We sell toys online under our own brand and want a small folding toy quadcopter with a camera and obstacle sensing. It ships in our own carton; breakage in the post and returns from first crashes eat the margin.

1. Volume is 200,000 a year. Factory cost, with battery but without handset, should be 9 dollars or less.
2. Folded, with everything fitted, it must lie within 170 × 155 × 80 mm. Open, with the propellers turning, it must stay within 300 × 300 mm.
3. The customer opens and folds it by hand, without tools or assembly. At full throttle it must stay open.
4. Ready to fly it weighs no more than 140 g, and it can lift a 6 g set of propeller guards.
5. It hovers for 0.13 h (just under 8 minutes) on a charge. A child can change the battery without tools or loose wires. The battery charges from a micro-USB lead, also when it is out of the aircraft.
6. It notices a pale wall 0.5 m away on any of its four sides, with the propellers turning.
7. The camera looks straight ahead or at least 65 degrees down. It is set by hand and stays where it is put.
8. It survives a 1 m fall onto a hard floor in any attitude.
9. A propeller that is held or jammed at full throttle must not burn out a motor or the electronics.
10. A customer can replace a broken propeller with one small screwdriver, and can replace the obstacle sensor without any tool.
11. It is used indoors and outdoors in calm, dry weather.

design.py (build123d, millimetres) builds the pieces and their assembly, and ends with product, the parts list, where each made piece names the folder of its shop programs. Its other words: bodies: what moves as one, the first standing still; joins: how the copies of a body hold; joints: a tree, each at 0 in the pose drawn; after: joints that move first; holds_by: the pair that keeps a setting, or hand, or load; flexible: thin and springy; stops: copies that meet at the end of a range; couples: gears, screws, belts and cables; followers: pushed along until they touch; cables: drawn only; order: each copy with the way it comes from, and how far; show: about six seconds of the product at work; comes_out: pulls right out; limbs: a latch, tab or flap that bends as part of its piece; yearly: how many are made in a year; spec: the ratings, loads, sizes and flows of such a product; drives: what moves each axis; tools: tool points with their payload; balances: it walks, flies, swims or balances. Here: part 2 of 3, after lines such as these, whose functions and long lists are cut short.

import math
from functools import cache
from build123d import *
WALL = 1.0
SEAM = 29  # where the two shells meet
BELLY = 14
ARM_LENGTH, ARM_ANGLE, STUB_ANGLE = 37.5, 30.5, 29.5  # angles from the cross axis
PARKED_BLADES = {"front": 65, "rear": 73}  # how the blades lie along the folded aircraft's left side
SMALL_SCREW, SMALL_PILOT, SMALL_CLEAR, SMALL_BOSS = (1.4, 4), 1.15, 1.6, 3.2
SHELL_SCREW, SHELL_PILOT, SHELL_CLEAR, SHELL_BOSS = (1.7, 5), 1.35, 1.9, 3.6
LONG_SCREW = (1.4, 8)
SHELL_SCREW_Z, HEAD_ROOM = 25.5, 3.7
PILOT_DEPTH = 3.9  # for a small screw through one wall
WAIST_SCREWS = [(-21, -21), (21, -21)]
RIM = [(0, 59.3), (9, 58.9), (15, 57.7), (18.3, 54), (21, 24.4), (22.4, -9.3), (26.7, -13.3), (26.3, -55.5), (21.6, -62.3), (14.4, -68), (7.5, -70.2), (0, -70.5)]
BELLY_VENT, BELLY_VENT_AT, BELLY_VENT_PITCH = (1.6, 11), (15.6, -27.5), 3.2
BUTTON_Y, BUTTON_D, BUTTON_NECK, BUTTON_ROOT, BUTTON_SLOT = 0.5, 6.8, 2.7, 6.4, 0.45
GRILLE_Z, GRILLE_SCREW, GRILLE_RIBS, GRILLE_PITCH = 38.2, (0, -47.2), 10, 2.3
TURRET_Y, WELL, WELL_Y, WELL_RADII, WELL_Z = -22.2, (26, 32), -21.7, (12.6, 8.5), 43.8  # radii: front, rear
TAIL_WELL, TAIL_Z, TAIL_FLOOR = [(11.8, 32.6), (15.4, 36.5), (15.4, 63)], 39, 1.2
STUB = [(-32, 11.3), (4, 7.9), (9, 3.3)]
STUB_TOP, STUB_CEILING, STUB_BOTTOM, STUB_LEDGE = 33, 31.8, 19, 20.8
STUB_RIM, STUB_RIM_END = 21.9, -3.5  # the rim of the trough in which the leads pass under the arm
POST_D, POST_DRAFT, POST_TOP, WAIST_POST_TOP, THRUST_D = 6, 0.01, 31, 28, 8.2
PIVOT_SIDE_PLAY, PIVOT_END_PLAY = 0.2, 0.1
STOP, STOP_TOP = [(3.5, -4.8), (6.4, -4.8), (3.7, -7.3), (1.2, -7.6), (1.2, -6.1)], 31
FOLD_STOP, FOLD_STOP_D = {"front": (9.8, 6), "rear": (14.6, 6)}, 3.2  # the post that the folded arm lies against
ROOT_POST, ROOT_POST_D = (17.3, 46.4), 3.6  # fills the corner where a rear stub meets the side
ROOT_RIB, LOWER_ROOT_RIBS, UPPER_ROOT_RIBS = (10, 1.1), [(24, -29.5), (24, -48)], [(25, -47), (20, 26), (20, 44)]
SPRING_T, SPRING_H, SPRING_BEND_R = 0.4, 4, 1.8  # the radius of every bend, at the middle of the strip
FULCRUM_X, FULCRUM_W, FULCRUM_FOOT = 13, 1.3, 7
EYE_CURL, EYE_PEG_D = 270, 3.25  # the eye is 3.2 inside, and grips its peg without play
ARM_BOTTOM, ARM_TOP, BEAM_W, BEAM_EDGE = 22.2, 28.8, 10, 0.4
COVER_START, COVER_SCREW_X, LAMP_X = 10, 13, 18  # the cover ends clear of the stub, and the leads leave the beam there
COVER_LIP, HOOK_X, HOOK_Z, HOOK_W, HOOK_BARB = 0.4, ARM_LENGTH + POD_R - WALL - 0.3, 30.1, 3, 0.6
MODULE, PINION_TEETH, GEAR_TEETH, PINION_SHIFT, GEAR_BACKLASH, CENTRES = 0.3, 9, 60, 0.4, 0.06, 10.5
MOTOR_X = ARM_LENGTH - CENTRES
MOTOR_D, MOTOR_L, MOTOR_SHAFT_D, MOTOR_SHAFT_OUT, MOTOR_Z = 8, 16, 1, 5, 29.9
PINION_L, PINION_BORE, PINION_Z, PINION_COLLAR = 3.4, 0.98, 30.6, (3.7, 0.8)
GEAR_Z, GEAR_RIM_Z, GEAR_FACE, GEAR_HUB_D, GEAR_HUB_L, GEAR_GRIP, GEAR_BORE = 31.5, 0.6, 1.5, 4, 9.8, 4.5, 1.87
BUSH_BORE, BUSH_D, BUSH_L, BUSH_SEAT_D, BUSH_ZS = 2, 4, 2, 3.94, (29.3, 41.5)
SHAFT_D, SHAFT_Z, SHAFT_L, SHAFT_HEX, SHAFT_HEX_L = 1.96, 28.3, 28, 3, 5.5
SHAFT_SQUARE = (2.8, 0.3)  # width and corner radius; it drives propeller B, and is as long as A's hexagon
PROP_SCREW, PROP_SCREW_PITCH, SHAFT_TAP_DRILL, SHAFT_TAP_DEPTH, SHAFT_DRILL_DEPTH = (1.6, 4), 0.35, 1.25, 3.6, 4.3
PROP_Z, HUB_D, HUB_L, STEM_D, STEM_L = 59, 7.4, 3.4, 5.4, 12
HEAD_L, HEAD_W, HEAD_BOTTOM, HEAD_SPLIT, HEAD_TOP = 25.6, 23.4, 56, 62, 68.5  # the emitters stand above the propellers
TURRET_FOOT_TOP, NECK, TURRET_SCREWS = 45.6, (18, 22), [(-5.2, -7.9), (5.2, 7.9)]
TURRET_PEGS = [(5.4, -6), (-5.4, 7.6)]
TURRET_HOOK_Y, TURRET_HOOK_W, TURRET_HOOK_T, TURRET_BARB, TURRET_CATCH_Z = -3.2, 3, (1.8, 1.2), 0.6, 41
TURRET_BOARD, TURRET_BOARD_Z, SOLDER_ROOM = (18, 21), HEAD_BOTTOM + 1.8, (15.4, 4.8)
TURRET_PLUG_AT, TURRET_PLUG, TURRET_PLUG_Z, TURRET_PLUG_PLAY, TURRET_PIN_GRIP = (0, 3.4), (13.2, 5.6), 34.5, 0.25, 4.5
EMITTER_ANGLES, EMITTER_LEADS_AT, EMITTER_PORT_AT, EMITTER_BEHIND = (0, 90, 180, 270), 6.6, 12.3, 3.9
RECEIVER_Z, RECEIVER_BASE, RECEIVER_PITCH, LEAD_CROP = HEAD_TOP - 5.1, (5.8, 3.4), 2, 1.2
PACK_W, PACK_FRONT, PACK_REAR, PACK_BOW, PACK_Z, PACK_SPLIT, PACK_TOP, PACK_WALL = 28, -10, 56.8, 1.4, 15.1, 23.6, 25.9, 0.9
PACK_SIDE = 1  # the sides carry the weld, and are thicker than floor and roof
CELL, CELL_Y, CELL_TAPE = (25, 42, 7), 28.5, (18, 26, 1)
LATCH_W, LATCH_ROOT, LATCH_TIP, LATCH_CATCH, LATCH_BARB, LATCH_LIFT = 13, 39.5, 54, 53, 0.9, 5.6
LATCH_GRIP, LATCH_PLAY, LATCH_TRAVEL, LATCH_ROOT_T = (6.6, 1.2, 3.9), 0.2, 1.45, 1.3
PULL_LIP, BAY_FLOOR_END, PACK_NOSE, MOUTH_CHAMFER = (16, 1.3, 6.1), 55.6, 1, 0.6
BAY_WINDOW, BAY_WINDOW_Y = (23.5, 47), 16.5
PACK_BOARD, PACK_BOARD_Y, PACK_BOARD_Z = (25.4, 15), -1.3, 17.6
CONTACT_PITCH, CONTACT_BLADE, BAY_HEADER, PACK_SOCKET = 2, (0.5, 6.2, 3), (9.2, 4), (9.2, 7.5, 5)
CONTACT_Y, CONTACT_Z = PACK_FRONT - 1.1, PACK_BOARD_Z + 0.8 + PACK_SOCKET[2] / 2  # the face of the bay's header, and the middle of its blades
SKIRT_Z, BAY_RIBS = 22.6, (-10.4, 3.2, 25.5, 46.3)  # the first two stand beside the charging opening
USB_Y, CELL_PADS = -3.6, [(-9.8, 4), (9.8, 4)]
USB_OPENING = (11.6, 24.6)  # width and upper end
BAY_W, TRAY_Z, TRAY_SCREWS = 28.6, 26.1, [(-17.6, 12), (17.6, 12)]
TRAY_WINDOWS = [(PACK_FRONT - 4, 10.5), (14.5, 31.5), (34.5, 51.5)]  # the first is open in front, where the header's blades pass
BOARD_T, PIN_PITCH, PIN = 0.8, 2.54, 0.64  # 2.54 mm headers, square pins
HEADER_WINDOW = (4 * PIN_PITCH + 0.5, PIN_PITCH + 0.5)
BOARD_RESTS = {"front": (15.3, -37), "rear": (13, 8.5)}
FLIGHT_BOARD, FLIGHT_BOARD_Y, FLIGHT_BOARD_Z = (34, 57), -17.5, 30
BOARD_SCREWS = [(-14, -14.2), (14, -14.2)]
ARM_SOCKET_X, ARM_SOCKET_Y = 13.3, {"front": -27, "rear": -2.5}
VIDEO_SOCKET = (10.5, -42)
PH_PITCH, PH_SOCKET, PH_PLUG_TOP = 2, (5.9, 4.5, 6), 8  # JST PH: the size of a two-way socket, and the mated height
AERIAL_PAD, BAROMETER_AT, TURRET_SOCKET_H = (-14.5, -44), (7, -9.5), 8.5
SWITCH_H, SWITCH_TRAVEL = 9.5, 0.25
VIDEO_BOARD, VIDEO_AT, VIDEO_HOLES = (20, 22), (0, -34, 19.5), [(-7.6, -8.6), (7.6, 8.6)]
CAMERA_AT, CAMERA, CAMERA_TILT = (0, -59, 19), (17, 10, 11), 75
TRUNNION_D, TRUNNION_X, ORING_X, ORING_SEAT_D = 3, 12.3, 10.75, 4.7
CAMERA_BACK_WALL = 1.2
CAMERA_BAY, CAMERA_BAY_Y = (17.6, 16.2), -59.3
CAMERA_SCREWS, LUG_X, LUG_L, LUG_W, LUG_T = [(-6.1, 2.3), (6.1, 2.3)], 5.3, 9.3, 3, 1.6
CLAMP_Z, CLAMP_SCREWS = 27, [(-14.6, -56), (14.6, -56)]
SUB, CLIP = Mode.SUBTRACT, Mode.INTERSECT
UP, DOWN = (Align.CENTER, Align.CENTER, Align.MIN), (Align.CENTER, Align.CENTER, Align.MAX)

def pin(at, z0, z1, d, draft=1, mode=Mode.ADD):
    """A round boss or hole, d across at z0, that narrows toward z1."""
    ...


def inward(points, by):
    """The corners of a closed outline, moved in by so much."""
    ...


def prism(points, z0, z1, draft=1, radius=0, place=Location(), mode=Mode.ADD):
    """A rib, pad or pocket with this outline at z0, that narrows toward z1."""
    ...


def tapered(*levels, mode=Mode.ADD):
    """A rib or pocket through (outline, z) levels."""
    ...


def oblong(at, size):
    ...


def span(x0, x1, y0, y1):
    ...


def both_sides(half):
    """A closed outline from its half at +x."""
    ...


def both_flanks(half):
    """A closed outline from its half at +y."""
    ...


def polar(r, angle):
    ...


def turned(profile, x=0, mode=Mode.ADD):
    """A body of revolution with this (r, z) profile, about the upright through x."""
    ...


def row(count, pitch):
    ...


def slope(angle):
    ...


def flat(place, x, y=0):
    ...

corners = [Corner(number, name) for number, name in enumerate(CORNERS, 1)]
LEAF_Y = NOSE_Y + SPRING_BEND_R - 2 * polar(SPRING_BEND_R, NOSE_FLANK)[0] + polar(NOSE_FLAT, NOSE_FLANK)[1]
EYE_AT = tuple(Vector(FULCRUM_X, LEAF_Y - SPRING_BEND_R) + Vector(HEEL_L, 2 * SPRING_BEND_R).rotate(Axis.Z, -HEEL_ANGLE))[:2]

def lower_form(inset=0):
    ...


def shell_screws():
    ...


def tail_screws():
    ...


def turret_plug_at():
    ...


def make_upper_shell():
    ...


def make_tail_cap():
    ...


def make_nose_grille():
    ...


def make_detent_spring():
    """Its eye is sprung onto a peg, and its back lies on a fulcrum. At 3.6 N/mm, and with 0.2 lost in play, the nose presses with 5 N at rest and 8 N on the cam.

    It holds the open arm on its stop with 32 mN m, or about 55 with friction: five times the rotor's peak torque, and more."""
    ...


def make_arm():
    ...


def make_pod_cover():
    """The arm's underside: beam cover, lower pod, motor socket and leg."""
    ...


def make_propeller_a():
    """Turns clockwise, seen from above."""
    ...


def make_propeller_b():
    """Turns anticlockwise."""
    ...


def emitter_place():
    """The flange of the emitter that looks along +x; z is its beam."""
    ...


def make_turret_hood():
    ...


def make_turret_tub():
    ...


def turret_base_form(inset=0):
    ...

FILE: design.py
def turret_hook_windows():
    """The windows in the base's top, through which the barbs' ramps are formed."""
    face, low = TURRET_PLUG[0] / 2 - 0.15, TURRET_CATCH_Z - 0.55
    return [Solid.make_box(1, TURRET_HOOK_W, HEAD_BOTTOM + 1 - low, Plane((x, TURRET_HOOK_Y - TURRET_HOOK_W / 2, low))) for x in (face, -face - 1)]


@cache
def make_turret_base():
    plug, face, catch, top = oblong(TURRET_PLUG_AT, TURRET_PLUG), TURRET_PLUG[0] / 2, TURRET_CATCH_Z, HEAD_BOTTOM - WALL
    hook = [(face - 0.15, top), (face, catch), (face + TURRET_BARB, catch - TURRET_BARB * slope(35)), (face + TURRET_BARB, catch - 0.65), (face - 0.1, catch - 1.9),
            (face - TURRET_HOOK_T[1], catch - 1.9), (face - 0.15 - TURRET_HOOK_T[0], top)]
    with BuildPart() as base:
        add(turret_base_form())
        add(turret_base_form(WALL), mode=SUB)
        # The plug shrouds the pins, and is 4.8 into the shell before they meet their socket. Two hooks with ramps both ways hold it until it is pulled with about 8 N
        prism(plug, TURRET_PLUG_Z, HEAD_BOTTOM - 0.5, -0.55, 0.8)
        chamfer(base.faces().sort_by(Axis.Z)[0].edges(), 0.5)
        prism(oblong(TURRET_PLUG_AT, HEADER_WINDOW), HEAD_BOTTOM + 0.1, TURRET_PLUG_Z - 1, -0.55, mode=SUB)
        add(turret_hook_windows(), mode=SUB)
        with BuildPart(mode=Mode.ADD):
            with BuildSketch(Plane.XZ.offset(-TURRET_HOOK_Y)):
                Polygon(*hook, align=None)
                mirror(about=Plane.YZ)
            extrude(amount=TURRET_HOOK_W, both=True)
            prism(oblong((0, TURRET_HOOK_Y), (NECK[0], TURRET_HOOK_W)), top, catch - 2.5, 0.6, mode=CLIP)
        for at in TURRET_PEGS:
            pin(at, HEAD_BOTTOM, HEAD_BOTTOM + 0.8, 1.5, 5)
        for at in TURRET_SCREWS:
            pin(at, HEAD_BOTTOM - 1.5, HEAD_BOTTOM + 1, SMALL_CLEAR, 0, SUB)
    return base.part


# ---------------------------------------------------------------- Lower shell, tray and camera clamp
def arm_opening(c):
    """The gap in the lower stub through which the arm swings. Its two ends are the arm's stops."""
    half = BEAM_W / 2 + 0.01
    folded = [(Rot(0, 0, c.fold) * Pos(x, half)).position for x in (20, 0)]
    return [(x, y * c.hand) for x, y in [(0, -half), (13, -half), (13, 13), *((p.X, p.Y) for p in folded)]]


def trunnion_seats():
    """The bores of the camera's trunnions, with the grooves of their friction rings."""
    r, groove = TRUNNION_D / 2 + 0.1, ORING_SEAT_D / 2
    profile = [(0, 8), (r, 8), (r, ORING_X - 0.65), (groove, ORING_X - 0.65), (groove, ORING_X + 0.65), (r, ORING_X + 0.65), (r, TRUNNION_X + 0.15), (0, TRUNNION_X + 0.15)]
    with Locations(Location(CAMERA_AT, (0, 90, 0)), Location(CAMERA_AT, (0, -90, 0))):
        turned(profile, mode=SUB)


def screw_post(base, top):
    """A hollow post: the screw's head goes in below, the upper shell's boss above."""
    radius = lambda z: POST_D / 2 + POST_DRAFT * (ARM_BOTTOM - z)
    return [(0, base), (radius(base), base), (radius(top - 0.3), top - 0.3), (radius(top) - 0.25, top), (0, top)]


def spring_seat(c):
    """The detent spring lies on a web between its peg and its fulcrum. Both are buttressed across the leaf, and have a lead-in on top."""
    placed = lambda *sides: [flat(c.spring, *at) for at in span(*sides)]
    top, back, half, (eye_x, eye_y) = c.spring_z + SPRING_H, LEAF_Y + SPRING_T / 2, FULCRUM_W / 2, EYE_AT
    lean = lambda z: (z - c.spring_z) * slope(0.55)
    fulcrum = lambda z, start, length: (placed(FULCRUM_X - half + lean(z), FULCRUM_X + half - lean(z), back + lean(z) + start, back + length), z)
    tapered(fulcrum(BELLY, 0, FULCRUM_FOOT), fulcrum(top, 0, 3), fulcrum(top + 1.2, 0.8, 2.2))
    prism(placed(FULCRUM_X - 4, eye_x, LEAF_Y - 0.7, LEAF_Y + 0.3), c.spring_z, BELLY, -0.6)
    prism(placed(eye_x - 0.5, eye_x + 0.5, eye_y - 2.4, eye_y + 2.8), c.spring_z, BELLY, -0.6)
    pin(flat(c.spring, *EYE_AT), top, BELLY, EYE_PEG_D, -0.55)
    pin(flat(c.spring, *EYE_AT), top, top + 0.7, EYE_PEG_D, 30)


def stub_rim_and_tongue(c):
    """The rim of the leads' trough stiffens the stub under the post; the tongue props the stop in the upper stub."""
    outline = both_flanks(STUB)
    with BuildPart() as rim:
        prism(inward(outline, 0.25), STUB_LEDGE - 0.5, STUB_RIM, 1, place=c.stub)
        prism(inward(outline, WALL + 0.2), STUB_LEDGE - 1, STUB_RIM + 1, -1, place=c.stub, mode=SUB)
        prism(span(STUB_RIM_END, 12, -12, 12), STUB_LEDGE - 1, STUB_RIM + 1, 1, place=c.stub, mode=CLIP)
    with BuildPart() as tongue:
        tapered(*(([flat(c.stub, *at) for at in inward(outline, WALL + gap)], z) for gap, z in ((0.03, SEAM - 0.5), (0.12, STOP_TOP - 0.5), (0.45, STOP_TOP))))
        prism([(x, y * c.hand) for x, y in inward(STOP, 0.02)], SEAM - 1, STOP_TOP + 1, 0.6, place=c.arm, mode=CLIP)
        prism(arm_opening(c), STUB_LEDGE, STOP_TOP + 1, -0.6, place=c.arm, mode=SUB)
    return [rim.part, tongue.part]


def video_screws():
    return [(VIDEO_AT[0] + x, VIDEO_AT[1] + y) for x, y in VIDEO_HOLES]


def usb_opening(start, low):
    """Room for the grip of a charging lead, up to 10.6 wide and 8.5 high, which comes in from the aircraft's left."""
    width, top = USB_OPENING
    prism(span(start, 27, USB_Y - width / 2, USB_Y + width / 2), low, top, 0.6, mode=SUB)


def rim_notches():
    """The gaps for the arms, and the mouth of the battery bay."""
    with BuildPart() as notches:
        for c in corners:
            prism(arm_opening(c), STUB_LEDGE, SEAM + 1, -0.6, place=c.arm)
        prism(span(-BAY_W / 2, BAY_W / 2, PACK_REAR - 4, 62), BELLY + WALL, SEAM + 1, -0.6)
        mouth = lambda z, start: (span(-BAY_W / 2, BAY_W / 2, start, 62), z)  # the floor ends in a lead-in, short of the battery's pull lip
        tapered(mouth(BELLY - 1, BAY_FLOOR_END), mouth(BELLY + WALL - MOUTH_CHAMFER, BAY_FLOOR_END), mouth(BELLY + WALL, BAY_FLOOR_END - 1.5 * MOUTH_CHAMFER))
    return notches.part


@cache
def make_lower_shell():
    floor, bar = BELLY + WALL, (BAY_HEADER[0] + 0.2, BAY_HEADER[1] + 0.2)
    cradle, cradle_top = (0, CONTACT_Y - BAY_HEADER[1] / 2), CONTACT_Z + PACK_SOCKET[2] / 2
    with BuildPart() as fittings:
        for at in WAIST_SCREWS:
            with Locations(at):
                turned(screw_post(BELLY, WAIST_POST_TOP))
        for c in corners:
            spring_seat(c)
        for at in TRAY_SCREWS:
            pin(at, TRAY_Z, BELLY, SMALL_BOSS, -0.7)
            prism(oblong((at[0] * 1.16, at[1]), (3.6, ROOT_RIB[1])), TRAY_Z - 0.5, BELLY, -0.6)
        for at in CLAMP_SCREWS:
            pin(at, CLAMP_Z, BELLY, SMALL_BOSS, -0.7)
        for side in (1, -1):
            for y in BAY_RIBS:
                prism(oblong((side * (BAY_W + ROOT_RIB[0]) / 2, y), ROOT_RIB), SKIRT_Z, BELLY, -0.6)
            pin((side * ROOT_POST[0], ROOT_POST[1]), SEAM - 1, BELLY, ROOT_POST_D, -0.55)
            for x, y in LOWER_ROOT_RIBS:
                prism(oblong((side * x, y), ROOT_RIB), SKIRT_Z, BELLY, -0.6)
        add(lower_form(WALL / 2), mode=CLIP)
    with BuildPart() as shell:
        add(lower_form())
        add(lower_form(WALL), mode=SUB)
        add(fittings.part)
        for c in corners:
            prism([(x, y * c.hand) for x, y in STOP], SEAM, STUB_BOTTOM + 0.5, -0.55, place=c.arm)
            along, beside = FOLD_STOP[c.end]
            pin(flat(c.arm * Rot(0, 0, c.hand * c.fold), along, beside * c.hand), SEAM - 0.2, STUB_BOTTOM + 0.5, FOLD_STOP_D, -0.55)
        add(rim_notches(), mode=SUB)
        prism(oblong((0, CAMERA_BAY_Y), CAMERA_BAY), BELLY - 1, SEAM - 1, -0.6, mode=SUB)
        trunnion_seats()
        for c in corners:
            prism(inward(both_flanks([(-7, STUB[1][1] + 1), *STUB[1:]]), WALL / 2), STUB_BOTTOM + 0.5, STUB_LEDGE - 0.1, place=c.stub)  # a thick floor under the post
            with Locations(c.pivot):
                pin((0, 0), ARM_BOTTOM - PIVOT_END_PLAY / 2, STUB_BOTTOM + 0.5, THRUST_D, -1)  # thrust ring
                turned(screw_post(STUB_BOTTOM + 0.5, POST_TOP))
            add(stub_rim_and_tongue(c))
        for at in shell_screws():
            top = WAIST_POST_TOP if at in WAIST_SCREWS else POST_TOP
            with Locations(at):
                turned([(0, BELLY - 1), (HEAD_ROOM / 2 + 0.1, BELLY - 1), (HEAD_ROOM / 2 - 0.05, SHELL_SCREW_Z), (SHELL_CLEAR / 2, SHELL_SCREW_Z), (SHELL_CLEAR / 2, SHELL_SCREW_Z + WALL),
                        (SHELL_BOSS / 2 - 0.03, SHELL_SCREW_Z + WALL), (SHELL_BOSS / 2 + 0.02, top - 0.3), (SHELL_BOSS / 2 + 0.2, top), (0, top)], mode=SUB)
        for at in BOARD_SCREWS:
            pin(at, FLIGHT_BOARD_Z, floor - 0.5, SMALL_BOSS, -0.8)
            pin(at, BELLY - 1, FLIGHT_BOARD_Z - 5.5, 1.8, 0.8, SUB)
        for at in video_screws():
            pin(at, VIDEO_AT[2], floor - 0.5, SMALL_BOSS, -1)
        for spots, z in ((BOARD_SCREWS, FLIGHT_BOARD_Z), (TRAY_SCREWS, TRAY_Z), (CLAMP_SCREWS, CLAMP_Z), (video_screws(), VIDEO_AT[2])):
            for at in spots:
                pin(at, z + 0.5, z - PILOT_DEPTH - 0.1, SMALL_PILOT, 0, SUB)
        for side in (1, -1):
            pin((side * BOARD_RESTS["front"][0], BOARD_RESTS["front"][1]), FLIGHT_BOARD_Z, floor - 0.5, 1.6, -1)
            for k in range(2):
                prism(oblong((side * (BELLY_VENT_AT[0] - k * BELLY_VENT_PITCH), BELLY_VENT_AT[1]), BELLY_VENT), BELLY - 1, floor + 0.2, 0, 0.7, mode=SUB)
        pin(VIDEO_AT[:2], BELLY - 1, floor + 1, 5.6, 0, SUB)  # the flow sensor looks down through it
        # Battery bay: a window, the latch's catch with the slot for its grip, and the cradle that takes the battery's push and pull off the header
        prism(oblong((0, BAY_WINDOW_Y), BAY_WINDOW), BELLY - 1, floor + 1, 0, 4, mode=SUB)
        usb_opening(17.2, BELLY - 1)
        for front, radius in ((5, 1.5), (2, 0.3)):  # well rounded in front, where the floor ties the two sides together
            prism(span(-LATCH_W / 2 - 0.5, LATCH_W / 2 + 0.5, LATCH_CATCH - front, LATCH_CATCH + LATCH_PLAY), BELLY - 1, floor + 1, 0, radius, mode=SUB)
        prism(span(-LATCH_GRIP[0] / 2 - 0.6, LATCH_GRIP[0] / 2 + 0.6, LATCH_CATCH, RIM[0][1] + 1), BELLY - 1, floor + 1, 0, mode=SUB)
        prism(oblong(cradle, (bar[0] + 2.4, bar[1] + 2)), floor - 0.5, cradle_top, 0.6)
        prism(oblong(cradle, bar), CONTACT_Z - PACK_SOCKET[2] / 2 - 0.1, TRAY_Z, -0.6, mode=SUB)
        prism(oblong(cradle, bar), cradle_top - 0.6, cradle_top + 0.1, -30, mode=SUB)
        prism(oblong(cradle, (bar[0] - 1.8, bar[1] + 4)), floor, TRAY_Z, -0.6, mode=SUB)
        for side in (1, -1):  # rests for the camera's lugs
            prism(oblong((side * LUG_X, CAMERA_AT[1] + LUG_L), (1.6, 2.6)), floor - 0.5, CAMERA_AT[2] - LUG_T / 2, 1)
    return shell.part


def bowed(z, half_width, front, rear, inset=0):
    """An oblong whose rear edge follows the tail."""
    w = half_width - inset
    sides = Wire.make_polygon([(w, rear - inset, z), (w, front + inset, z), (-w, front + inset, z), (-w, rear - inset, z)], close=False)
    face = Face(Wire([*sides.edges(), Edge.make_three_point_arc((-w, rear - inset, z), (0, rear + PACK_BOW - inset, z), (w, rear - inset, z))]))
    return face.fillet_2d(1.5 - inset, face.vertices()).outer_wire()


@cache
def make_battery_tray():
    """The roof of the battery bay. It guides the battery and carries the flight board's rear edge."""
    half, top, end = BAY_W / 2, TRAY_Z + WALL, PACK_REAR + 0.7
    with BuildPart() as tray:
        add(Solid.make_loft([bowed(TRAY_Z, half, 45, end - MOUTH_CHAMFER), bowed(TRAY_Z + MOUTH_CHAMFER, half, 45, end), bowed(SEAM - 0.1, half, 45, end, 0.05)], ruled=True))
        add(Solid.make_loft([bowed(top, half + 1, 40, end - 0.9), bowed(SEAM, half + 1, 40, end - 0.85)], ruled=True), mode=SUB)
        (ear_x, ear_y), side = TRAY_SCREWS[1], half + 0.95
        outline = [(side, PACK_FRONT), (side, ear_y - 4), (ear_x + 1.9, ear_y - 1.6), (ear_x + 1.9, ear_y + 1.6), (side, ear_y + 4), (side, PACK_REAR - 4.4)]
        prism(both_sides(outline), TRAY_Z, top, 1)
        for s in (1, -1):
            prism(oblong((s * (half + 0.47), (PACK_FRONT + PACK_REAR - 4.4) / 2), (0.92, PACK_REAR - PACK_FRONT - 4.6)), TRAY_Z, SKIRT_Z, 0.6)
            pin((s * BOARD_RESTS["rear"][0], BOARD_RESTS["rear"][1]), top, FLIGHT_BOARD_Z, 2, 2)
        usb_opening(half - 1, SKIRT_Z - 1)
        for front, rear in TRAY_WINDOWS:
            prism(span(-BAY_WINDOW[0] / 2, BAY_WINDOW[0] / 2, front, rear), TRAY_Z - 1, top + 1, 0, 3, mode=SUB)
        for at in TRAY_SCREWS:
            pin(at, TRAY_Z - 1, top + 1, SMALL_CLEAR, 0, SUB)
    return tray.part


@cache
def make_camera_clamp():
    """It presses the friction rings; its rear edge ends the camera's tilt."""
    _, y, z = CAMERA_AT
    tilt, (ear_x, ear_y), inner = math.radians(CAMERA_TILT), CLAMP_SCREWS[1], CAMERA_BAY[0] / 2 + 0.25
    stop = y + ((CLAMP_Z - z) * math.cos(tilt) - LUG_T / 2) / math.sin(tilt)
    with BuildPart() as clamp:
        prism(both_sides([(inner + 3, y - 4.6), (ear_x + 2, ear_y - 1.5), (ear_x + 2, ear_y + 2), (inner - 0.3, ear_y + 2), (inner - 0.3, stop + 0.03)]), CLAMP_Z, CLAMP_Z + WALL, 1)
        for side in (1, -1):
            prism([(side * i, j) for i, j in span(inner, TRUNNION_X + 0.1, y - 3.5, y + 3.5)], CLAMP_Z, z + 0.05, 0.6)
        trunnion_seats()
        for at in CLAMP_SCREWS:
            pin(at, CLAMP_Z - 1, CLAMP_Z + 2, SMALL_CLEAR, 0, SUB)
    return clamp.part


# ---------------------------------------------------------------- Camera housing; it looks along +z
def camera_form(way, inset=0):
    with BuildPart() as form:
        prism(inward(oblong((0, 0), (CAMERA[0], CAMERA[2])), inset), -way * 0.5 * bool(inset), way * (CAMERA[1] / 2 - inset), 3, 2.6 - inset)
    return form.part


def camera_half(way, wall):
    add(camera_form(way))
    add(camera_form(way, wall), mode=SUB)
    start = CAMERA[0] / 2 - 0.7
    for angle in (0, 180):
        add(Rot(0, 0, angle) * Solid.make_cylinder(TRUNNION_D / 2, TRUNNION_X - start, Plane((start, 0, 0), (0, way, 0), (1, 0, 0)), 180))
    for at in CAMERA_SCREWS:
        pin(at, 0, way * (CAMERA[1] / 2 - 0.5), 3.4, -0.6)


@cache
def make_camera_front():
    face = CAMERA[1] / 2
    with BuildPart() as front:
        camera_half(1, WALL)
        pin((0, 0), face, face + 1.8, 7.9, 6)
        pin((0, 0), face + 2, face - 2, 5.3, 1, SUB)
        for side in (1, -1):  # two ribs keep the module square
            prism(oblong((0, side * 4.2), (4, 1.1)), 1.6, face - 0.5, -0.6)
        for at in CAMERA_SCREWS:
            pin(at, -1, LONG_SCREW[1] - face + 0.7, SMALL_PILOT, 0, SUB)
    return front.part


@cache
def make_camera_back():
    face = -CAMERA[1] / 2
    with BuildPart() as back:
        camera_half(-1, CAMERA_BACK_WALL)
        for side in (1, -1):
            prism(oblong((0, side * 3.45), (1.25, 1.8)), 1.3, face + 0.5, -0.6)  # a rib behind the module, whose edge locates the front
            prism(oblong((side * LUG_X, 0), (LUG_W, LUG_T + 0.1)), face + 0.5, -LUG_L, 0.6)
        for at in CAMERA_SCREWS:
            pin(at, face - 1, 1, SMALL_CLEAR, 0, SUB)
        prism(oblong((0, 0), (6.6, 1.2)), face - 1, face + 1.5, 0, 0.4, mode=SUB)  # for the flat cable
    return back.part


# ---------------------------------------------------------------- Battery
def pack_form(way, inset=0):
    """The battery's case (way -1) or its lid (+1). Its nose is bevelled to find the bay."""
    far = (PACK_TOP if way > 0 else PACK_Z) - way * inset
    draft = lambda short: 0.012 * (abs(far - PACK_SPLIT) - short)
    levels = [(PACK_SPLIT - way * 0.5 * bool(inset), 0, 0), (far - way * PACK_NOSE, draft(PACK_NOSE), 0), (far - way * 0.3, draft(0.3), PACK_NOSE), (far, 0.38, PACK_NOSE)]
    return Solid.make_loft([bowed(z, PACK_W / 2, PACK_FRONT + nose, PACK_REAR, inset * PACK_SIDE / PACK_WALL + more) for z, more, nose in levels], ruled=True)


def pack_notches():
    """For the power socket in front and the micro-USB socket at the side."""
    with BuildPart() as notches:
        prism(oblong((0, PACK_FRONT), (PACK_SOCKET[0] + 0.3, 2.2)), PACK_BOARD_Z + BOARD_T - 0.1, PACK_TOP, -0.6)
        prism(oblong((PACK_W / 2, USB_Y), (4, 8.6)), PACK_BOARD_Z + BOARD_T - 0.3, PACK_TOP, -0.6)
    return notches.part


@cache
def make_battery_case():
    floor, board_rear = PACK_Z + PACK_WALL, PACK_BOARD_Y + PACK_BOARD[1] / 2
    with BuildPart() as case:
        add(pack_form(-1))
        for k in range(-3, 4):  # grip ribs
            pin((2.6 * k, PACK_REAR + PACK_BOW * (1 - (5.2 * k / PACK_W) ** 2) - 0.25), PACK_SPLIT, PACK_Z + 1, 1.3, 1)
        add(pack_form(-1, PACK_WALL), mode=SUB)
        for side in (1, -1):  # the board lies on two ribs and stops against a third
            prism(oblong((side * 6.2, PACK_BOARD_Y), (1.05, PACK_BOARD[1] + 0.4)), floor - 0.3, PACK_BOARD_Z, 1)
        prism(span(-7.5, 7.5, board_rear + 0.05, board_rear + 1.15), floor - 0.3, PACK_BOARD_Z + BOARD_T, 1)
        add(pack_notches(), mode=SUB)
        # The latch is a tongue of the floor, thick at its root. A finger presses its two ribs up with 3.5 N, which frees both barbs, and draws the battery out by the lip behind them.
        prism(oblong((0, BAY_FLOOR_END + 0.3 + PULL_LIP[1] / 2), PULL_LIP[:2]), PACK_Z, PACK_Z - PULL_LIP[2], 1, 0.5)
        with BuildSketch(Plane.YZ):
            Polygon((LATCH_ROOT - 2.2, floor), (LATCH_CATCH - 5, floor), (LATCH_ROOT, PACK_Z + LATCH_ROOT_T), (LATCH_ROOT - 1.2, PACK_Z + LATCH_ROOT_T), align=None)
        extrude(amount=LATCH_W / 2 + 0.4, both=True)
        with BuildSketch(Plane.XY.offset(PACK_Z - 0.5)):
            Polygon(*span(-LATCH_W / 2 - 0.8, LATCH_W / 2 + 0.8, LATCH_ROOT, LATCH_TIP + 0.8), align=None)
            Polygon(*span(-LATCH_W / 2, LATCH_W / 2, LATCH_ROOT, LATCH_TIP), align=None, mode=SUB)
        extrude(amount=2, mode=SUB)
        with BuildSketch(Plane.YZ):
            Polygon((LATCH_CATCH - 4.6, PACK_Z), (LATCH_CATCH - 2, PACK_Z - LATCH_BARB), (LATCH_CATCH, PACK_Z - LATCH_BARB), (LATCH_CATCH, PACK_Z), align=None)
        extrude(amount=LATCH_W / 2 - 0.05, both=True)
        prism(oblong((0, LATCH_CATCH - 2), (LATCH_GRIP[0] + 1.4, 6)), PACK_Z, PACK_Z - 2, 0, mode=SUB)
        for y in (LATCH_TIP - 3.7, LATCH_TIP - 0.7):
            prism(oblong((0, y), LATCH_GRIP[:2]), PACK_Z, PACK_Z - LATCH_GRIP[2], 2, 0.4)
    return case.part


@cache
def make_battery_lid():
    ceiling, inside = PACK_TOP - PACK_WALL + 0.3, PACK_W / 2 - PACK_SIDE
    with BuildPart() as lid:
        add(pack_form(1))
        add(pack_form(1, PACK_WALL), mode=SUB)
        prism(span(inside + 0.02, PACK_W / 2 - 0.02, USB_Y - 4.2, USB_Y + 4.2), PACK_SPLIT, PACK_BOARD_Z + BOARD_T + 3.4, 1)  # closes the notch over the USB socket
        prism(oblong((0, LATCH_CATCH), (5, 1.1)), PACK_Z + PACK_WALL + LATCH_TRAVEL, ceiling, -0.6)  # stops the latch before it is overbent
        for side in (1, -1):
            pin((side * 6.2, PACK_BOARD_Y + 6.4), PACK_BOARD_Z + BOARD_T + 0.05, ceiling, 1.2, -1)  # holds the board down
            for y in (PACK_BOARD_Y + 4.4, PACK_REAR - 4):  # locating tongues
                prism(oblong((side * (inside - 0.45), y), (0.96, 3)), ceiling, PACK_SPLIT - 1.2, 2)
    return lid.part


# ---------------------------------------------------------------- Drive
def toothed(teeth, shift=0, backlash=0, phase=0):
    """An involute gear's outline, 20 degrees pressure angle, with a tooth at phase."""
    pitch, alpha = MODULE * teeth / 2, math.radians(20)
    base, tip, root = pitch * math.cos(alpha), pitch + MODULE * (1 + shift), pitch - MODULE * (1.25 - shift)
    involute = lambda a: math.tan(a) - a
    thick = MODULE * (math.pi / 2 + 2 * shift * math.tan(alpha)) - backlash
    half = lambda r: math.degrees(thick / (2 * pitch) + involute(alpha) - involute(math.acos(min(base / r, 1))))
    start, edges = max(base, root), []
    for k in range(teeth):
        middle = phase + 360 * k / teeth
        rise, fall = ([polar(r, middle + s * half(r)) for r in (start, (start + tip) / 2, tip)] for s in (-1, 1))
        gap = [polar(root, middle + half(root)), polar(root, middle + 360 / teeth - half(root))]
        edges += [Edge.make_three_point_arc(*rise), Edge.make_line(rise[2], fall[2]), Edge.make_three_point_arc(*fall), Edge.make_line(*gap)]
        if root < base:
            edges += [Edge.make_line(fall[0], gap[0]), Edge.make_line(polar(root, middle - half(root)), rise[0])]
    return Face(Wire(edges))


@cache
def make_pinion():
    with BuildPart() as pinion:
        extrude(toothed(PINION_TEETH, PINION_SHIFT), PINION_L, dir=(0, 0, 1))
        Cylinder(PINION_COLLAR[0] / 2, PINION_COLLAR[1], align=UP)
        Hole(PINION_BORE / 2)
    return pinion.part

@cache
def make_main_gear():
    rim, z = MODULE * GEAR_TEETH / 2 - 1.3, GEAR_RIM_Z
    with BuildPart() as gear:
        extrude(Pos(0, 0, z) * toothed(GEAR_TEETH, backlash=GEAR_BACKLASH), GEAR_FACE, dir=(0, 0, 1))
        pin((0, 0), z + GEAR_FACE + 0.1, z + 0.9, 2 * rim, 5, SUB)
        with PolarLocations(5, 6):
            Hole(1.8)
        turned([(0, 0), (GEAR_HUB_D / 2 - 0.2, 0), (GEAR_HUB_D / 2 + 0.1, z), (GEAR_HUB_D / 2, z + 1), (GEAR_HUB_D / 2 - 0.1, GEAR_HUB_L), (0, GEAR_HUB_L)])
        turned([(0, 0), (GEAR_BORE / 2, 0), (GEAR_BORE / 2, GEAR_GRIP), (GEAR_BORE / 2 + 0.1, GEAR_GRIP + 0.4), (GEAR_BORE / 2 + 0.17, GEAR_HUB_L), (0, GEAR_HUB_L)], mode=SUB)
    return gear.part


@cache
def make_bush():
    """Bought, soaked in oil. Each bush is shut in between the shoulder of its seat and the gear's hub."""
    with BuildPart() as bush:
        Cylinder(BUSH_D / 2, BUSH_L, align=UP)
        chamfer(bush.edges().filter_by(GeomType.CIRCLE), 0.1)
        Hole(BUSH_BORE / 2)
    return bush.part


@cache
def shaft_form(square):
    """Knurled where the gear sits; the hexagon or the square drives the propeller."""
    neck, r, half = SHAFT_L - SHAFT_HEX_L, SHAFT_D / 2, (SHAFT_SQUARE[0] if square else SHAFT_HEX) / 2
    with BuildPart() as shaft:
        turned([(0, 0), (r - 0.2, 0), (r, 0.35), (r, neck - 1), (half, neck), (0, neck)])
        with BuildSketch(Plane.XY.offset(neck)):
            if square:
                RectangleRounded(SHAFT_SQUARE[0], *SHAFT_SQUARE)
            else:
                RegularPolygon(half, 6, major_radius=False)
        extrude(amount=SHAFT_HEX_L)
        pin((0, 0), SHAFT_L, SHAFT_L - SHAFT_DRILL_DEPTH, SHAFT_TAP_DRILL, 0, SUB)
        pin((0, 0), SHAFT_L, SHAFT_L - SHAFT_TAP_DEPTH, PROP_SCREW[0], 0, SUB)
    return shaft.part


def make_rotor_shaft_a():
    return shaft_form(False)


def make_rotor_shaft_b():
    return shaft_form(True)


# ---------------------------------------------------------------- Circuit boards, bare
def board(size, middle, radius, holes):
    with BuildPart() as plate:
        with BuildSketch():
            with Locations(middle):
                RectangleRounded(*size, radius)
            for d, spots in holes:
                with Locations(*spots):
                    Circle(d / 2, mode=SUB)
        extrude(amount=BOARD_T)
    return plate.part


def bay_header_tails():
    return [(x, CONTACT_Y - BAY_HEADER[1] + 1) for x in row(4, CONTACT_PITCH)]


def pack_socket_tails():
    return [(x, PACK_FRONT + PACK_SOCKET[1] - 0.3) for x in row(4, CONTACT_PITCH)]


@cache
def make_flight_board():
    ph = [flat(c.socket, x) for c in corners for x in row(4, PH_PITCH)] + [flat(Pos(*VIDEO_SOCKET), x) for x in row(3, PH_PITCH)]
    turret = [flat(Pos(*turret_plug_at()), x) for x in row(4, PIN_PITCH)]
    return board(FLIGHT_BOARD, (0, FLIGHT_BOARD_Y), 2, [(SMALL_CLEAR, BOARD_SCREWS), (0.75, ph), (1, turret), (1, bay_header_tails()), (0.6, [AERIAL_PAD])])


@cache
def make_turret_board():
    lamps = [flat(Rot(0, 0, a), EMITTER_LEADS_AT, y) for a in EMITTER_ANGLES for y in row(2, PIN_PITCH)]
    receiver = [(x, 0) for x in row(3, RECEIVER_PITCH)]
    return board(TURRET_BOARD, (0, 0), 1.5, [(SMALL_CLEAR, TURRET_SCREWS), (0.9, lamps), (0.8, receiver), (1, [flat(Pos(*TURRET_PLUG_AT), x) for x in row(4, PIN_PITCH)])])


@cache
def make_battery_board():
    return board(PACK_BOARD, (0, PACK_BOARD_Y), 1, [(1, pack_socket_tails()), (1.1, CELL_PADS)])


# ---------------------------------------------------------------- Bought parts
def block(at, size, mode=Mode.ADD):
    """A box that stands on the point."""
    add(Solid.make_box(*size, Plane((at[0] - size[0] / 2, at[1] - size[1] / 2, at[2]))), mode=mode)


def screw(d, length, head_d, head_h, point):
    with BuildPart() as part:
        turned([(0, -length), (d / 2 - point[0], -length), (d / 2, point[1] - length), (d / 2, 0), (head_d / 2, 0), (head_d / 2, 0.55 * head_h), (0.35 * head_d, head_h), (0, head_h)])
        for size in ((0.55 * head_d, 0.14 * head_d), (0.14 * head_d, 0.55 * head_d)):
            prism(oblong((0, 0), size), head_h, 0.35 * head_h, 8, mode=SUB)
    return part.part


def tapping_screw(d, length):
    return screw(d, length, 1.9 * d, 0.83 * d, (0.4 * d, 0.8 * d))


def make_small_screw():
    return tapping_screw(*SMALL_SCREW)


def make_shell_screw():
    return tapping_screw(*SHELL_SCREW)


def make_long_screw():
    return tapping_screw(*LONG_SCREW)


def make_propeller_screw():
    return screw(*PROP_SCREW, 3.2, 1.3, (0.2, 0.2))


def make_motor_can():
    with BuildPart() as can:
        Cylinder(MOTOR_D / 2, MOTOR_L, align=DOWN)
        fillet(can.edges().group_by(Axis.Z)[-1], 0.4)
        pin((0, 0), 0, 0.5, 3, 0)
        pin((0, 0), -MOTOR_L, 0.4 - MOTOR_L, MOTOR_D - 1, 0, SUB)
        with PolarLocations(MOTOR_D * 0.3, 3, 90):
            Hole(0.35, 0.6)
        pin((0, 0), 0.5, 2 - MOTOR_L, MOTOR_SHAFT_D + 0.06, 0, SUB)
    return can.part


def make_motor_shaft():
    """Its end is knurled where the pinion sits; the knurl is drawn plain"""
    with BuildPart() as shaft:
        pin((0, 0), MOTOR_SHAFT_OUT, 3 - MOTOR_L, MOTOR_SHAFT_D, 0)
        chamfer(shaft.edges().group_by(Axis.Z)[-1], 0.1)
    return shaft.part


def lamp(d, length):
    """A leaded lamp's body, its flange on z = 0."""
    with BuildPart() as body:
        Cylinder(d / 2, length, align=UP)
        fillet(body.edges().group_by(Axis.Z)[-1], d / 2 - 0.05)
        Cylinder(d / 2 + 0.4, 1, align=UP)
    return body.part


def make_arm_lamp():
    with BuildPart() as led:
        add(lamp(3, 5.2))
        for y in row(2, PIN_PITCH):
            block((0, y, -1), (0.5, 0.5, 1))
    return led.part


def make_infrared_emitter():
    """It looks along +x and a little upward, on leads bent down to the board (z = 0)."""
    place = Pos(0, 0, -TURRET_BOARD_Z - BOARD_T) * emitter_place()
    flange_x, _, high = place.position
    with BuildPart() as led:
        add(place * lamp(3, 5.2))
        for y in row(2, PIN_PITCH):
            block((EMITTER_LEADS_AT, y, -BOARD_T - LEAD_CROP), (0.5, 0.5, high + BOARD_T + LEAD_CROP + 0.25))
            block(((EMITTER_LEADS_AT + flange_x) / 2, y, high - 0.25), (flange_x - EMITTER_LEADS_AT + 0.4, 0.5, 0.5))
    return led.part


def make_infrared_receiver():
    """A module whose diffusing dome takes light from all round; the amplifier sits in the shielded base."""
    high = RECEIVER_Z - TURRET_BOARD_Z - BOARD_T
    with BuildPart() as eye:
        add(Pos(0, 0, high) * lamp(5, 8.6))
        pin((0, 0), high, high + RECEIVER_BASE[1], RECEIVER_BASE[0], 0)
        for x in row(3, RECEIVER_PITCH):
            block((x, 0, -BOARD_T - LEAD_CROP), (0.45, 0.45, high + BOARD_T + LEAD_CROP))
    return eye.part


def ph_socket(ways):
    length = PH_SOCKET[0] + PH_PITCH * (ways - 2)
    with BuildPart() as socket:
        block((0, -0.55, 0), (length, *PH_SOCKET[1:]))
        block((0, -0.55, 1.5), (length - 1, PH_SOCKET[1] - 1, 5), SUB)
        block((0, 1.5, 2), (length - 4.9, 1, 5), SUB)  # keyway
        for x in row(ways, PH_PITCH):
            block((x, 0, -3.2), (0.5, 0.5, 8))
    return socket.part


def ph_plug(ways):
    length = PH_SOCKET[0] + PH_PITCH * (ways - 2)
    with BuildPart() as plug:
        block((0, -0.55, 1.5), (length - 0.98, PH_SOCKET[1] - 0.98, 5))
        block((0, -0.55, PH_SOCKET[2] + 0.05), (length - 0.1, PH_SOCKET[1], PH_PLUG_TOP - PH_SOCKET[2] - 0.05))
        block((0, 1.4, 2.2), (length - 5.1, 0.6, 4))  # key
        for x in row(ways, PH_PITCH):
            block((x, 0, 1.5), (0.5, 0.5, 3.6), SUB)
            block((x, 0, PH_PLUG_TOP - 1.5), (1.4, 1.4, 2), SUB)
    return plug.part


def make_arm_socket():
    return ph_socket(4)


def make_arm_plug():
    return ph_plug(4)


def make_video_socket():
    return ph_socket(3)


def make_video_plug():
    return ph_plug(3)


def make_turret_socket():
    with BuildPart() as socket:
        block((0, 0, 0), (4 * PIN_PITCH, 2.5, TURRET_SOCKET_H))
        for x in row(4, PIN_PITCH):
            block((x, 0, 2), (0.9, 0.9, 7), SUB)
            prism(oblong((x, 0), (1.8, 1.8)), TURRET_SOCKET_H, TURRET_SOCKET_H - 0.8, 30, mode=SUB)  # funnel
            block((x, 0, -3), (0.6, 0.4, 3))
    return socket.part


def make_turret_header():
    """A stacking header under the turret's board (z = 0)."""
    reach = TURRET_BOARD_Z - FLIGHT_BOARD_Z - BOARD_T - TURRET_SOCKET_H
    with BuildPart() as header:
        for z in (-PIN_PITCH, 0.1 - reach):
            block((0, 0, z), (4 * PIN_PITCH, 2.5, PIN_PITCH))
        for x in row(4, PIN_PITCH):
            block((x, 0, -reach - TURRET_PIN_GRIP), (PIN, PIN, reach + TURRET_PIN_GRIP + 2))
    return header.part


def make_bay_header():
    """An angled blade header that hangs under the flight board. The two blades at -x are plus, the others minus."""
    low, (thick, length, high) = CONTACT_Z - PACK_SOCKET[2] / 2, CONTACT_BLADE
    with BuildPart() as header:
        block((0, CONTACT_Y - BAY_HEADER[1] / 2, low), (*BAY_HEADER, FLIGHT_BOARD_Z - low))
        for x, y in bay_header_tails():
            block((x, y, FLIGHT_BOARD_Z), (thick, 0.7, BOARD_T + LEAD_CROP))
            block((x, CONTACT_Y + length / 2, CONTACT_Z - high / 2), CONTACT_BLADE)
        chamfer(header.edges().group_by(Axis.Y)[-1], 0.15)
    return header.part


def make_battery_socket():
    """Each slot has a funnel; its sprung fork contacts are not drawn"""
    face, (thick, length, high) = PACK_FRONT + 0.3, CONTACT_BLADE
    mouth = Location((0, face, PACK_SOCKET[2] / 2), (-90, 0, 0))
    with BuildPart() as socket:
        block((0, face + PACK_SOCKET[1] / 2, 0), PACK_SOCKET)
        for x, y in pack_socket_tails():
            prism(oblong((x, 0), (thick + 0.1, high + 0.6)), 0, length - 0.5, 0, place=mouth, mode=SUB)
            prism(oblong((x, 0), (thick + 1.2, high + 1.6)), 0, 1, 30, place=mouth, mode=SUB)
            block((x, y, -BOARD_T - LEAD_CROP), (thick, 0.7, BOARD_T + LEAD_CROP))
    return socket.part


def make_switch_body():
    with BuildPart() as body:
        block((0, 0, 0), (6, 6, 3.5))
        pin((0, 0), 3.5, 2.2, 3.6, 0, SUB)
        for y in row(2, 4.5):
            block((0, y, 0), (9, 0.7, 0.3))
    return body.part


def make_switch_button():
    with BuildPart() as button:
        pin((0, 0), 2.7, SWITCH_H, 3.5, 0)
        chamfer(button.edges().group_by(Axis.Z)[-1], 0.15)
    return button.part


def make_cell():
    with BuildPart() as cell:
        Box(*CELL, align=UP)
        fillet(cell.edges().filter_by(Axis.Y), 1.5)
    return cell.part


def make_cell_tape():
    with BuildPart() as tape:
        Box(*CELL_TAPE, align=UP)
    return tape.part


def make_barometer_foam():
    with BuildPart() as foam:
        Box(4.4, 3.6, 3, align=UP)
        Box(2.9, 2.4, 1.1, align=UP, mode=SUB)  # the sensor's room
    return foam.part


def make_friction_ring():
    with BuildPart() as ring:
        Torus(TRUNNION_D / 2 + 0.5, 0.5)
    return ring.part


def make_camera_module():
    with BuildPart() as module:
        block((0, 0, 1.4), (7, 7, 2.6))
        pin((0, 0), 4, 6.2, 5, 0)
        pin((0, 0), 6.2, 5.8, 3, 50, SUB)
    return module.part


def make_video_board():
    with BuildPart() as module:
        add(board(VIDEO_BOARD, (0, 0), 1, [(SMALL_CLEAR, VIDEO_HOLES)]))
        block((-1, 0.5, BOARD_T), (12, 11, 1.6))  # the radio's shield
        block((0, -9, BOARD_T), (8, 3.4, 1))  # the flat cable's socket
        block((0, 0, -2), (6.5, 6.5, 2))
        pin((0, 0), -2, BELLY + 0.5 - VIDEO_AT[2], 5, 0)  # the flow sensor's lens
    return module.part


# ---------------------------------------------------------------- Assembly
FLIPPED = Rot(180, 0, 0)
BOARD_TOP = FLIGHT_BOARD_Z + BOARD_T
TURRET = Pos(0, TURRET_Y)
TURRET_BOARD_TOP = TURRET * Pos(0, 0, TURRET_BOARD_Z + BOARD_T)
CAMERA_PLACE = Location(CAMERA_AT, (90, 0, 0))

if __name__ == "__main__":
    arm, pod_cover, main_gear, pinion, bush = make_arm(), make_pod_cover(), make_main_gear(), make_pinion(), make_bush()
    motor_can, motor_shaft, arm_lamp, arm_socket, arm_plug = make_motor_can(), make_motor_shaft(), make_arm_lamp(), make_arm_socket(), make_arm_plug()
    small_screw, shell_screw, long_screw, propeller_screw = make_small_screw(), make_shell_screw(), make_long_screw(), make_propeller_screw()
    emitter, friction_ring = make_infrared_emitter(), make_friction_ring()
    assembly = Compound(children=[
        Location() * make_lower_shell(),  # Lower shell-1
        Location() * make_upper_shell(),  # Upper shell-1
        Location() * make_tail_cap(),  # Tail cap-1
        Location() * make_nose_grille(),  # Nose grille-1
        Location() * make_battery_tray(),  # Battery tray-1
        Location() * make_camera_clamp(),  # Camera clamp-1
        *[c.arm * arm for c in corners],  # Arm
        *[c.arm * pod_cover for c in corners],  # Pod cover
        *[c.spring * make_detent_spring() for c in corners],  # Detent spring
        *[c.arm * Pos(ARM_LENGTH, 0, z) * bush for z in BUSH_ZS for c in corners],  # Bush
        *[c.arm * Pos(MOTOR_X, 0, MOTOR_Z) * motor_can for c in corners],  # Motor can
        *[c.arm * Pos(MOTOR_X, 0, MOTOR_Z) * motor_shaft for c in corners],  # Motor shaft
        *[c.arm * Location((MOTOR_X, 0, PINION_Z), (0, 0, 180 / PINION_TEETH)) * pinion for c in corners],  # Pinion
        *[c.arm * Pos(ARM_LENGTH, 0, GEAR_Z) * main_gear for c in corners],  # Main gear
        *[c.arm * Pos(LAMP_X, 0, ARM_BOTTOM + COVER_LIP + 1) * FLIPPED * arm_lamp for c in corners],  # Arm lamp
        *[c.rotor * Pos(0, 0, SHAFT_Z) * make_rotor_shaft_a() for c in corners if c.hand > 0],  # Rotor shaft A
        *[c.rotor * Pos(0, 0, SHAFT_Z) * make_rotor_shaft_b() for c in corners if c.hand < 0],  # Rotor shaft B
        *[c.rotor * Pos(0, 0, PROP_Z) * make_propeller_a() for c in corners if c.hand > 0],  # Propeller A
        *[c.rotor * Pos(0, 0, PROP_Z) * make_propeller_b() for c in corners if c.hand < 0],  # Propeller B
        *[c.rotor * Pos(0, 0, SHAFT_Z + SHAFT_L + WALL) * propeller_screw for c in corners],  # Propeller screw
        *[c.arm * Pos(COVER_SCREW_X, 0, ARM_BOTTOM + 0.4) * FLIPPED * small_screw for c in corners],  # Small screw
        *[Pos(*at, TRAY_Z + WALL) * small_screw for at in TRAY_SCREWS],  # Small screw
        *[Pos(*at, BOARD_TOP) * small_screw for at in BOARD_SCREWS],  # Small screw
        *[Pos(*at, CLAMP_Z + WALL) * small_screw for at in CLAMP_SCREWS],  # Small screw
        *[Pos(*at, VIDEO_AT[2] + BOARD_T) * small_screw for at in video_screws()],  # Small screw
        *[Pos(*at, TAIL_Z - TAIL_FLOOR) * FLIPPED * small_screw for at in tail_screws()],  # Small screw
        Pos(*GRILLE_SCREW, GRILLE_Z) * FLIPPED * small_screw,  # Small screw-15
        *[Pos(*at, SHELL_SCREW_Z) * FLIPPED * shell_screw for at in shell_screws()],  # Shell screw
        Pos(0, 0, FLIGHT_BOARD_Z) * make_flight_board(),  # Flight board-1
        *[c.socket * arm_socket for c in corners],  # Arm socket
        *[c.socket * arm_plug for c in corners],  # Arm plug
        Pos(*VIDEO_SOCKET, BOARD_TOP) * make_video_socket(),  # Video socket-1
        Pos(*VIDEO_SOCKET, BOARD_TOP) * make_video_plug(),  # Video plug-1
        Pos(*turret_plug_at(), BOARD_TOP) * make_turret_socket(),  # Turret socket-1
        Pos(0, BUTTON_Y, BOARD_TOP) * make_switch_body(),  # Switch body-1
        Pos(0, BUTTON_Y, BOARD_TOP) * make_switch_button(),  # Switch button-1
        Pos(*BAROMETER_AT, BOARD_TOP) * make_barometer_foam(),  # Barometer foam-1
        Location() * make_bay_header(),  # Bay header-1
        Pos(*VIDEO_AT) * make_video_board(),  # Video board-1
        CAMERA_PLACE * make_camera_front(),  # Camera front-1
        CAMERA_PLACE * make_camera_back(),  # Camera back-1
        CAMERA_PLACE * make_camera_module(),  # Camera module-1
        *[Location((x, *CAMERA_AT[1:]), (0, 90, 0)) * friction_ring for x in (-ORING_X, ORING_X)],  # Friction ring
        TURRET * make_turret_base(),  # Turret base-1
        TURRET * make_turret_tub(),  # Turret tub-1
        TURRET * make_turret_hood(),  # Turret hood-1
        TURRET * Pos(0, 0, TURRET_BOARD_Z) * make_turret_board(),  # Turret board-1
        TURRET * Pos(*TURRET_PLUG_AT, TURRET_BOARD_Z) * make_turret_header(),  # Turret header-1
        *[TURRET_BOARD_TOP * Rot(0, 0, angle) * emitter for angle in EMITTER_ANGLES],  # Infrared emitter
        TURRET_BOARD_TOP * make_infrared_receiver(),  # Infrared receiver-1
        *[TURRET * Pos(*at, HEAD_BOTTOM - WALL) * FLIPPED * long_screw for at in TURRET_SCREWS],  # Long screw
        *[CAMERA_PLACE * Pos(*at, -CAMERA[1] / 2) * FLIPPED * long_screw for at in CAMERA_SCREWS],  # Long screw
        Location() * make_battery_case(),  # Battery case-1
        Location() * make_battery_lid(),  # Battery lid-1
        Pos(0, 0, PACK_BOARD_Z) * make_battery_board(),  # Battery board-1
        Pos(0, 0, PACK_BOARD_Z + BOARD_T) * make_battery_socket(),  # Battery socket-1
        Pos(0, CELL_Y - 4.5, PACK_Z + PACK_WALL) * make_cell_tape(),  # Cell tape-1
        Pos(0, CELL_Y, PACK_Z + PACK_WALL + CELL_TAPE[2]) * make_cell(),  # Cell-1
    ])


# ---------------------------------------------------------------- Product
ABOVE, BELOW = [0, 0, 1], [0, 0, -1]
ORANGE, BLACK = "#e8481c plastic", "black plastic"
MOTOR = "coreless motor 816, 8 x 16, knurled shaft 1, 3.7 V, 60000 rpm without load, 0.55 ohm, 2 A"
SWITCH = "tactile switch 6 x 6 x 9.5, surface mount, 3.2 N"
RATIO = GEAR_TEETH / PINION_TEETH


def moulded(name, finish=BLACK, material="ABS"):
    return {name: {"folder": name.lower().replace(" ", "_"), "material": material, "finish": finish}}


def bought(name, what, material, finish, grams):
    return {name: {"bought": what, "material": material, "finish": finish, "grams": grams}}


def copies(name, *numbers):
    return [f"{name}-{n}" for n in numbers]


def put(names, way=ABOVE, travel=30):
    return {"put": [names] if isinstance(names, str) else names, "from": list(way), "travel": travel}


def propeller(c):
    return f"Propeller {'A' if c.hand > 0 else 'B'}-{(c.n + 1) // 2}"


def rotor_shaft(c):
    return f"Rotor shaft {'A' if c.hand > 0 else 'B'}-{(c.n + 1) // 2}"


def lead(d, colour, points):
    """A wire along (body, point) pairs. Each corner is bent to a radius of three diameters."""
    spots = [Vector(p) for _, p in points]
    ways = [(b - a).normalized() for a, b in zip(spots, spots[1:])]
    through = [(points[0][0], spots[0], ways[0])]
    for (body, _), corner, before, after in zip(points[1:], spots[1:], ways, ways[1:]):
        tangent = 3 * d * slope(before.get_angle(after) / 2)
        through += [(body, corner - before * tangent, before), (body, corner + after * tangent, after)]
    through.append((points[-1][0], spots[-1], ways[-1]))
    return {"d": d, "finish": f"{colour} plastic", "through": [[body, [round(v, 2) for v in at], [round(v, 3) for v in way]] for body, at, way in through]}


def into_plug(x, y, dx, dy, rise):
    """The loop in which a lead comes down into its plug."""
    top = BOARD_TOP + PH_PLUG_TOP
    return [(x + dx, y + dy, top + rise), (x, y, top + rise), (x, y, top - 1.5)]


def arm_leads(c):
    """Motor and lamp leads lie in the beam, leave its open root downward, pass under it in the stub's trough and lie loose along the stub to the plug.

    No lead passes a closed hole, so the harness is fitted with its plug on. Folding only slackens it."""
    body, rear, fin = f"{c.name} arm", MOTOR_Z - MOTOR_L + 0.4, MOTOR_X - 4.75
    colours = (("red", "blue") if c.hand < 0 else ("white", "black")) + ("yellow", "black")
    trough, climb = STUB_LEDGE + 0.35, {"front": -8.5, "rear": -12}[c.end]
    for k, (colour, orbit) in enumerate(zip(colours, (4.6, 5.45, 6.15, 6.7))):
        side, rise = 0.45 * (1 if k % 2 else -1), 0.35 if k < 2 else -0.35
        low, high, lane, drop = ARM_TOP - 2.1 + rise, STUB_CEILING - 0.9 + rise, side - 2.6, orbit + 0.55
        if k < 2:
            start = [(MOTOR_X + 0.3, 2.5 * side, rear), (MOTOR_X + 0.3, 2.5 * side, rear - 2.9), (fin, side, rear - 2.9), (fin, side, low), (COVER_SCREW_X + 2.5, lane, low)]
        else:
            start = [(LAMP_X, math.copysign(PIN_PITCH / 2, side), z) for z in (ARM_BOTTOM + COVER_LIP + 2, low)] + [(COVER_SCREW_X + 1.8, lane, low)]
        root = [(drop, lane + 0.5, low), (drop, lane + 0.5, trough), (drop, 0.41 * drop, trough)]
        x, y = flat(c.socket, row(4, PH_PITCH)[k])
        loop = c.sx * (5.2 if c.end == "front" else 0.4 * (y - ARM_SOCKET_Y["rear"]) - 6.2)
        stub = [(0.41 * orbit, orbit, trough), (-3, orbit, trough), (climb, orbit - 2.6, trough), (climb - 4.5, orbit - 0.9, high), (-21, orbit - 0.9, high)]
        stub += [(-32, 1 - side, high - 0.6)] * (c.end == "rear")
        inside = [(x + loop, y, BOARD_TOP + 3 + rise), *into_plug(x, y, loop, 0, 2.4)]
        held = [(body, c.on_arm(*p)) for p in start + root] + [("frame", c.on_arm(*p)) for p in stub]
        yield lead(0.8 if k < 2 else 0.5, colour, held + [("frame", p) for p in inside])


def body_leads():
    for (x, y), colour in zip(CELL_PADS, ("red", "black")):
        yield lead(1.3, colour, [("battery", p) for p in ((x, CELL_Y - CELL[1] / 2 + 0.8, PACK_BOARD_Z + 4.8), (x, y, PACK_BOARD_Z + 4.8), (x, y, PACK_BOARD_Z + BOARD_T))])
    front = VIDEO_AT[1] - VIDEO_BOARD[1] / 2
    for k, (dx, colour) in enumerate(zip(row(3, PH_PITCH), ("red", "black", "yellow"))):
        x, y, pad = VIDEO_SOCKET[0] + dx, VIDEO_SOCKET[1], (5.5 + 1.3 * k, front + 3)
        points = [(*pad, VIDEO_AT[2] + BOARD_T), (*pad, VIDEO_AT[2] + 3.5), (x, front - 2, FLIGHT_BOARD_Z - 2.5), *into_plug(x, y, 0, front - 2 - y, 1.8)]
        yield lead(0.6, colour, [("frame", p) for p in points])
    x, y = AERIAL_PAD  # the aerial is a quarter wave, and its end is free
    yield lead(0.6, "white", [("frame", p) for p in ((x, y, BOARD_TOP), (x, y, BOARD_TOP + 3), (x + 2, y - 14, BOARD_TOP + 2), (x + 15, y - 19, BOARD_TOP + 2))])
    _, y, z = CAMERA_AT
    socket = VIDEO_AT[2] + 1.3  # the flat cable lies in a loop behind the camera, which the tilt takes up
    yield lead(0.3, "orange", [("camera", (0, y - 1.4, z)), ("camera", (0, y + 6.5, z)), ("frame", (0, y + 8.5, z + 8)), ("frame", (0, front - 2.5, socket)), ("frame", (0, front + 0.3, socket))])


def arm_steps(c):
    n = c.n
    return [
        {"group": f"motor {n}", "steps": [{"put": [f"Motor can-{n}", f"Motor shaft-{n}"]}, put(f"Pinion-{n}", travel=8)]},
        {"group": f"cover {n}", "steps": [{"put": [f"Pod cover-{n}"]}, put(f"Bush-{n}", travel=6), put(f"@motor {n}"), put(f"Arm lamp-{n}", travel=10)]},
        {"group": f"arm {n}", "steps": [{"put": [f"Arm-{n}"]}, put(f"Bush-{n + 4}", BELOW), put(rotor_shaft(c)), put(f"Main gear-{n}", BELOW), put(f"@cover {n}", BELOW), put(f"Small screw-{n}", BELOW, 10)]},
    ]


def along_arm(c):
    """The turn of the rotor that lays its blades along the arm."""
    return round(-c.hand * (c.heading - c.blades)) % 180


def across_body(c):
    """The turn of the rotor that lays its blades square to the body."""
    return round(c.hand * c.blades) % 180


def folding(end, shut):
    """Folds or opens the two arms of one end, while their blades are laid along the body."""
    move = {}
    for c in corners:
        if c.end == end:
            parked = 90 + c.sx * (PARKED_BLADES[end] - 90)
            move |= {f"{c.name} fold": shut * c.fold, f"{c.name} rotor": shut * round(c.fold + c.hand * (c.blades - parked), 1)}
    return {"move": move, "seconds": 0.8}


def neighbour(c):
    return next(other for other in corners if other.sx == c.sx and other is not c)


def arm_joints(c):
    spin = [0, 0, -c.hand]
    return [
        {"name": f"{c.name} fold", "type": "hinge", "on": "frame", "moves": f"{c.name} arm", "at": [*c.pivot, ARM_BOTTOM + 3], "axis": [0, 0, c.hand], "range": [0, c.fold],
         "holds_by": [f"Detent spring-{c.n}", f"Arm-{c.n}"], "after": {f"{c.name} rotor": along_arm(c), f"{neighbour(c).name} rotor": across_body(neighbour(c))}},
        {"name": f"{c.name} rotor", "type": "hinge", "on": f"{c.name} arm", "moves": f"{c.name} rotor", "at": list(c.on_arm(ARM_LENGTH, 0, GEAR_Z + 5)), "axis": spin},
        {"name": f"{c.name} motor", "type": "hinge", "on": f"{c.name} arm", "moves": f"{c.name} motor shaft", "at": list(c.on_arm(MOTOR_X, 0, MOTOR_Z - 5)), "axis": spin},
    ]
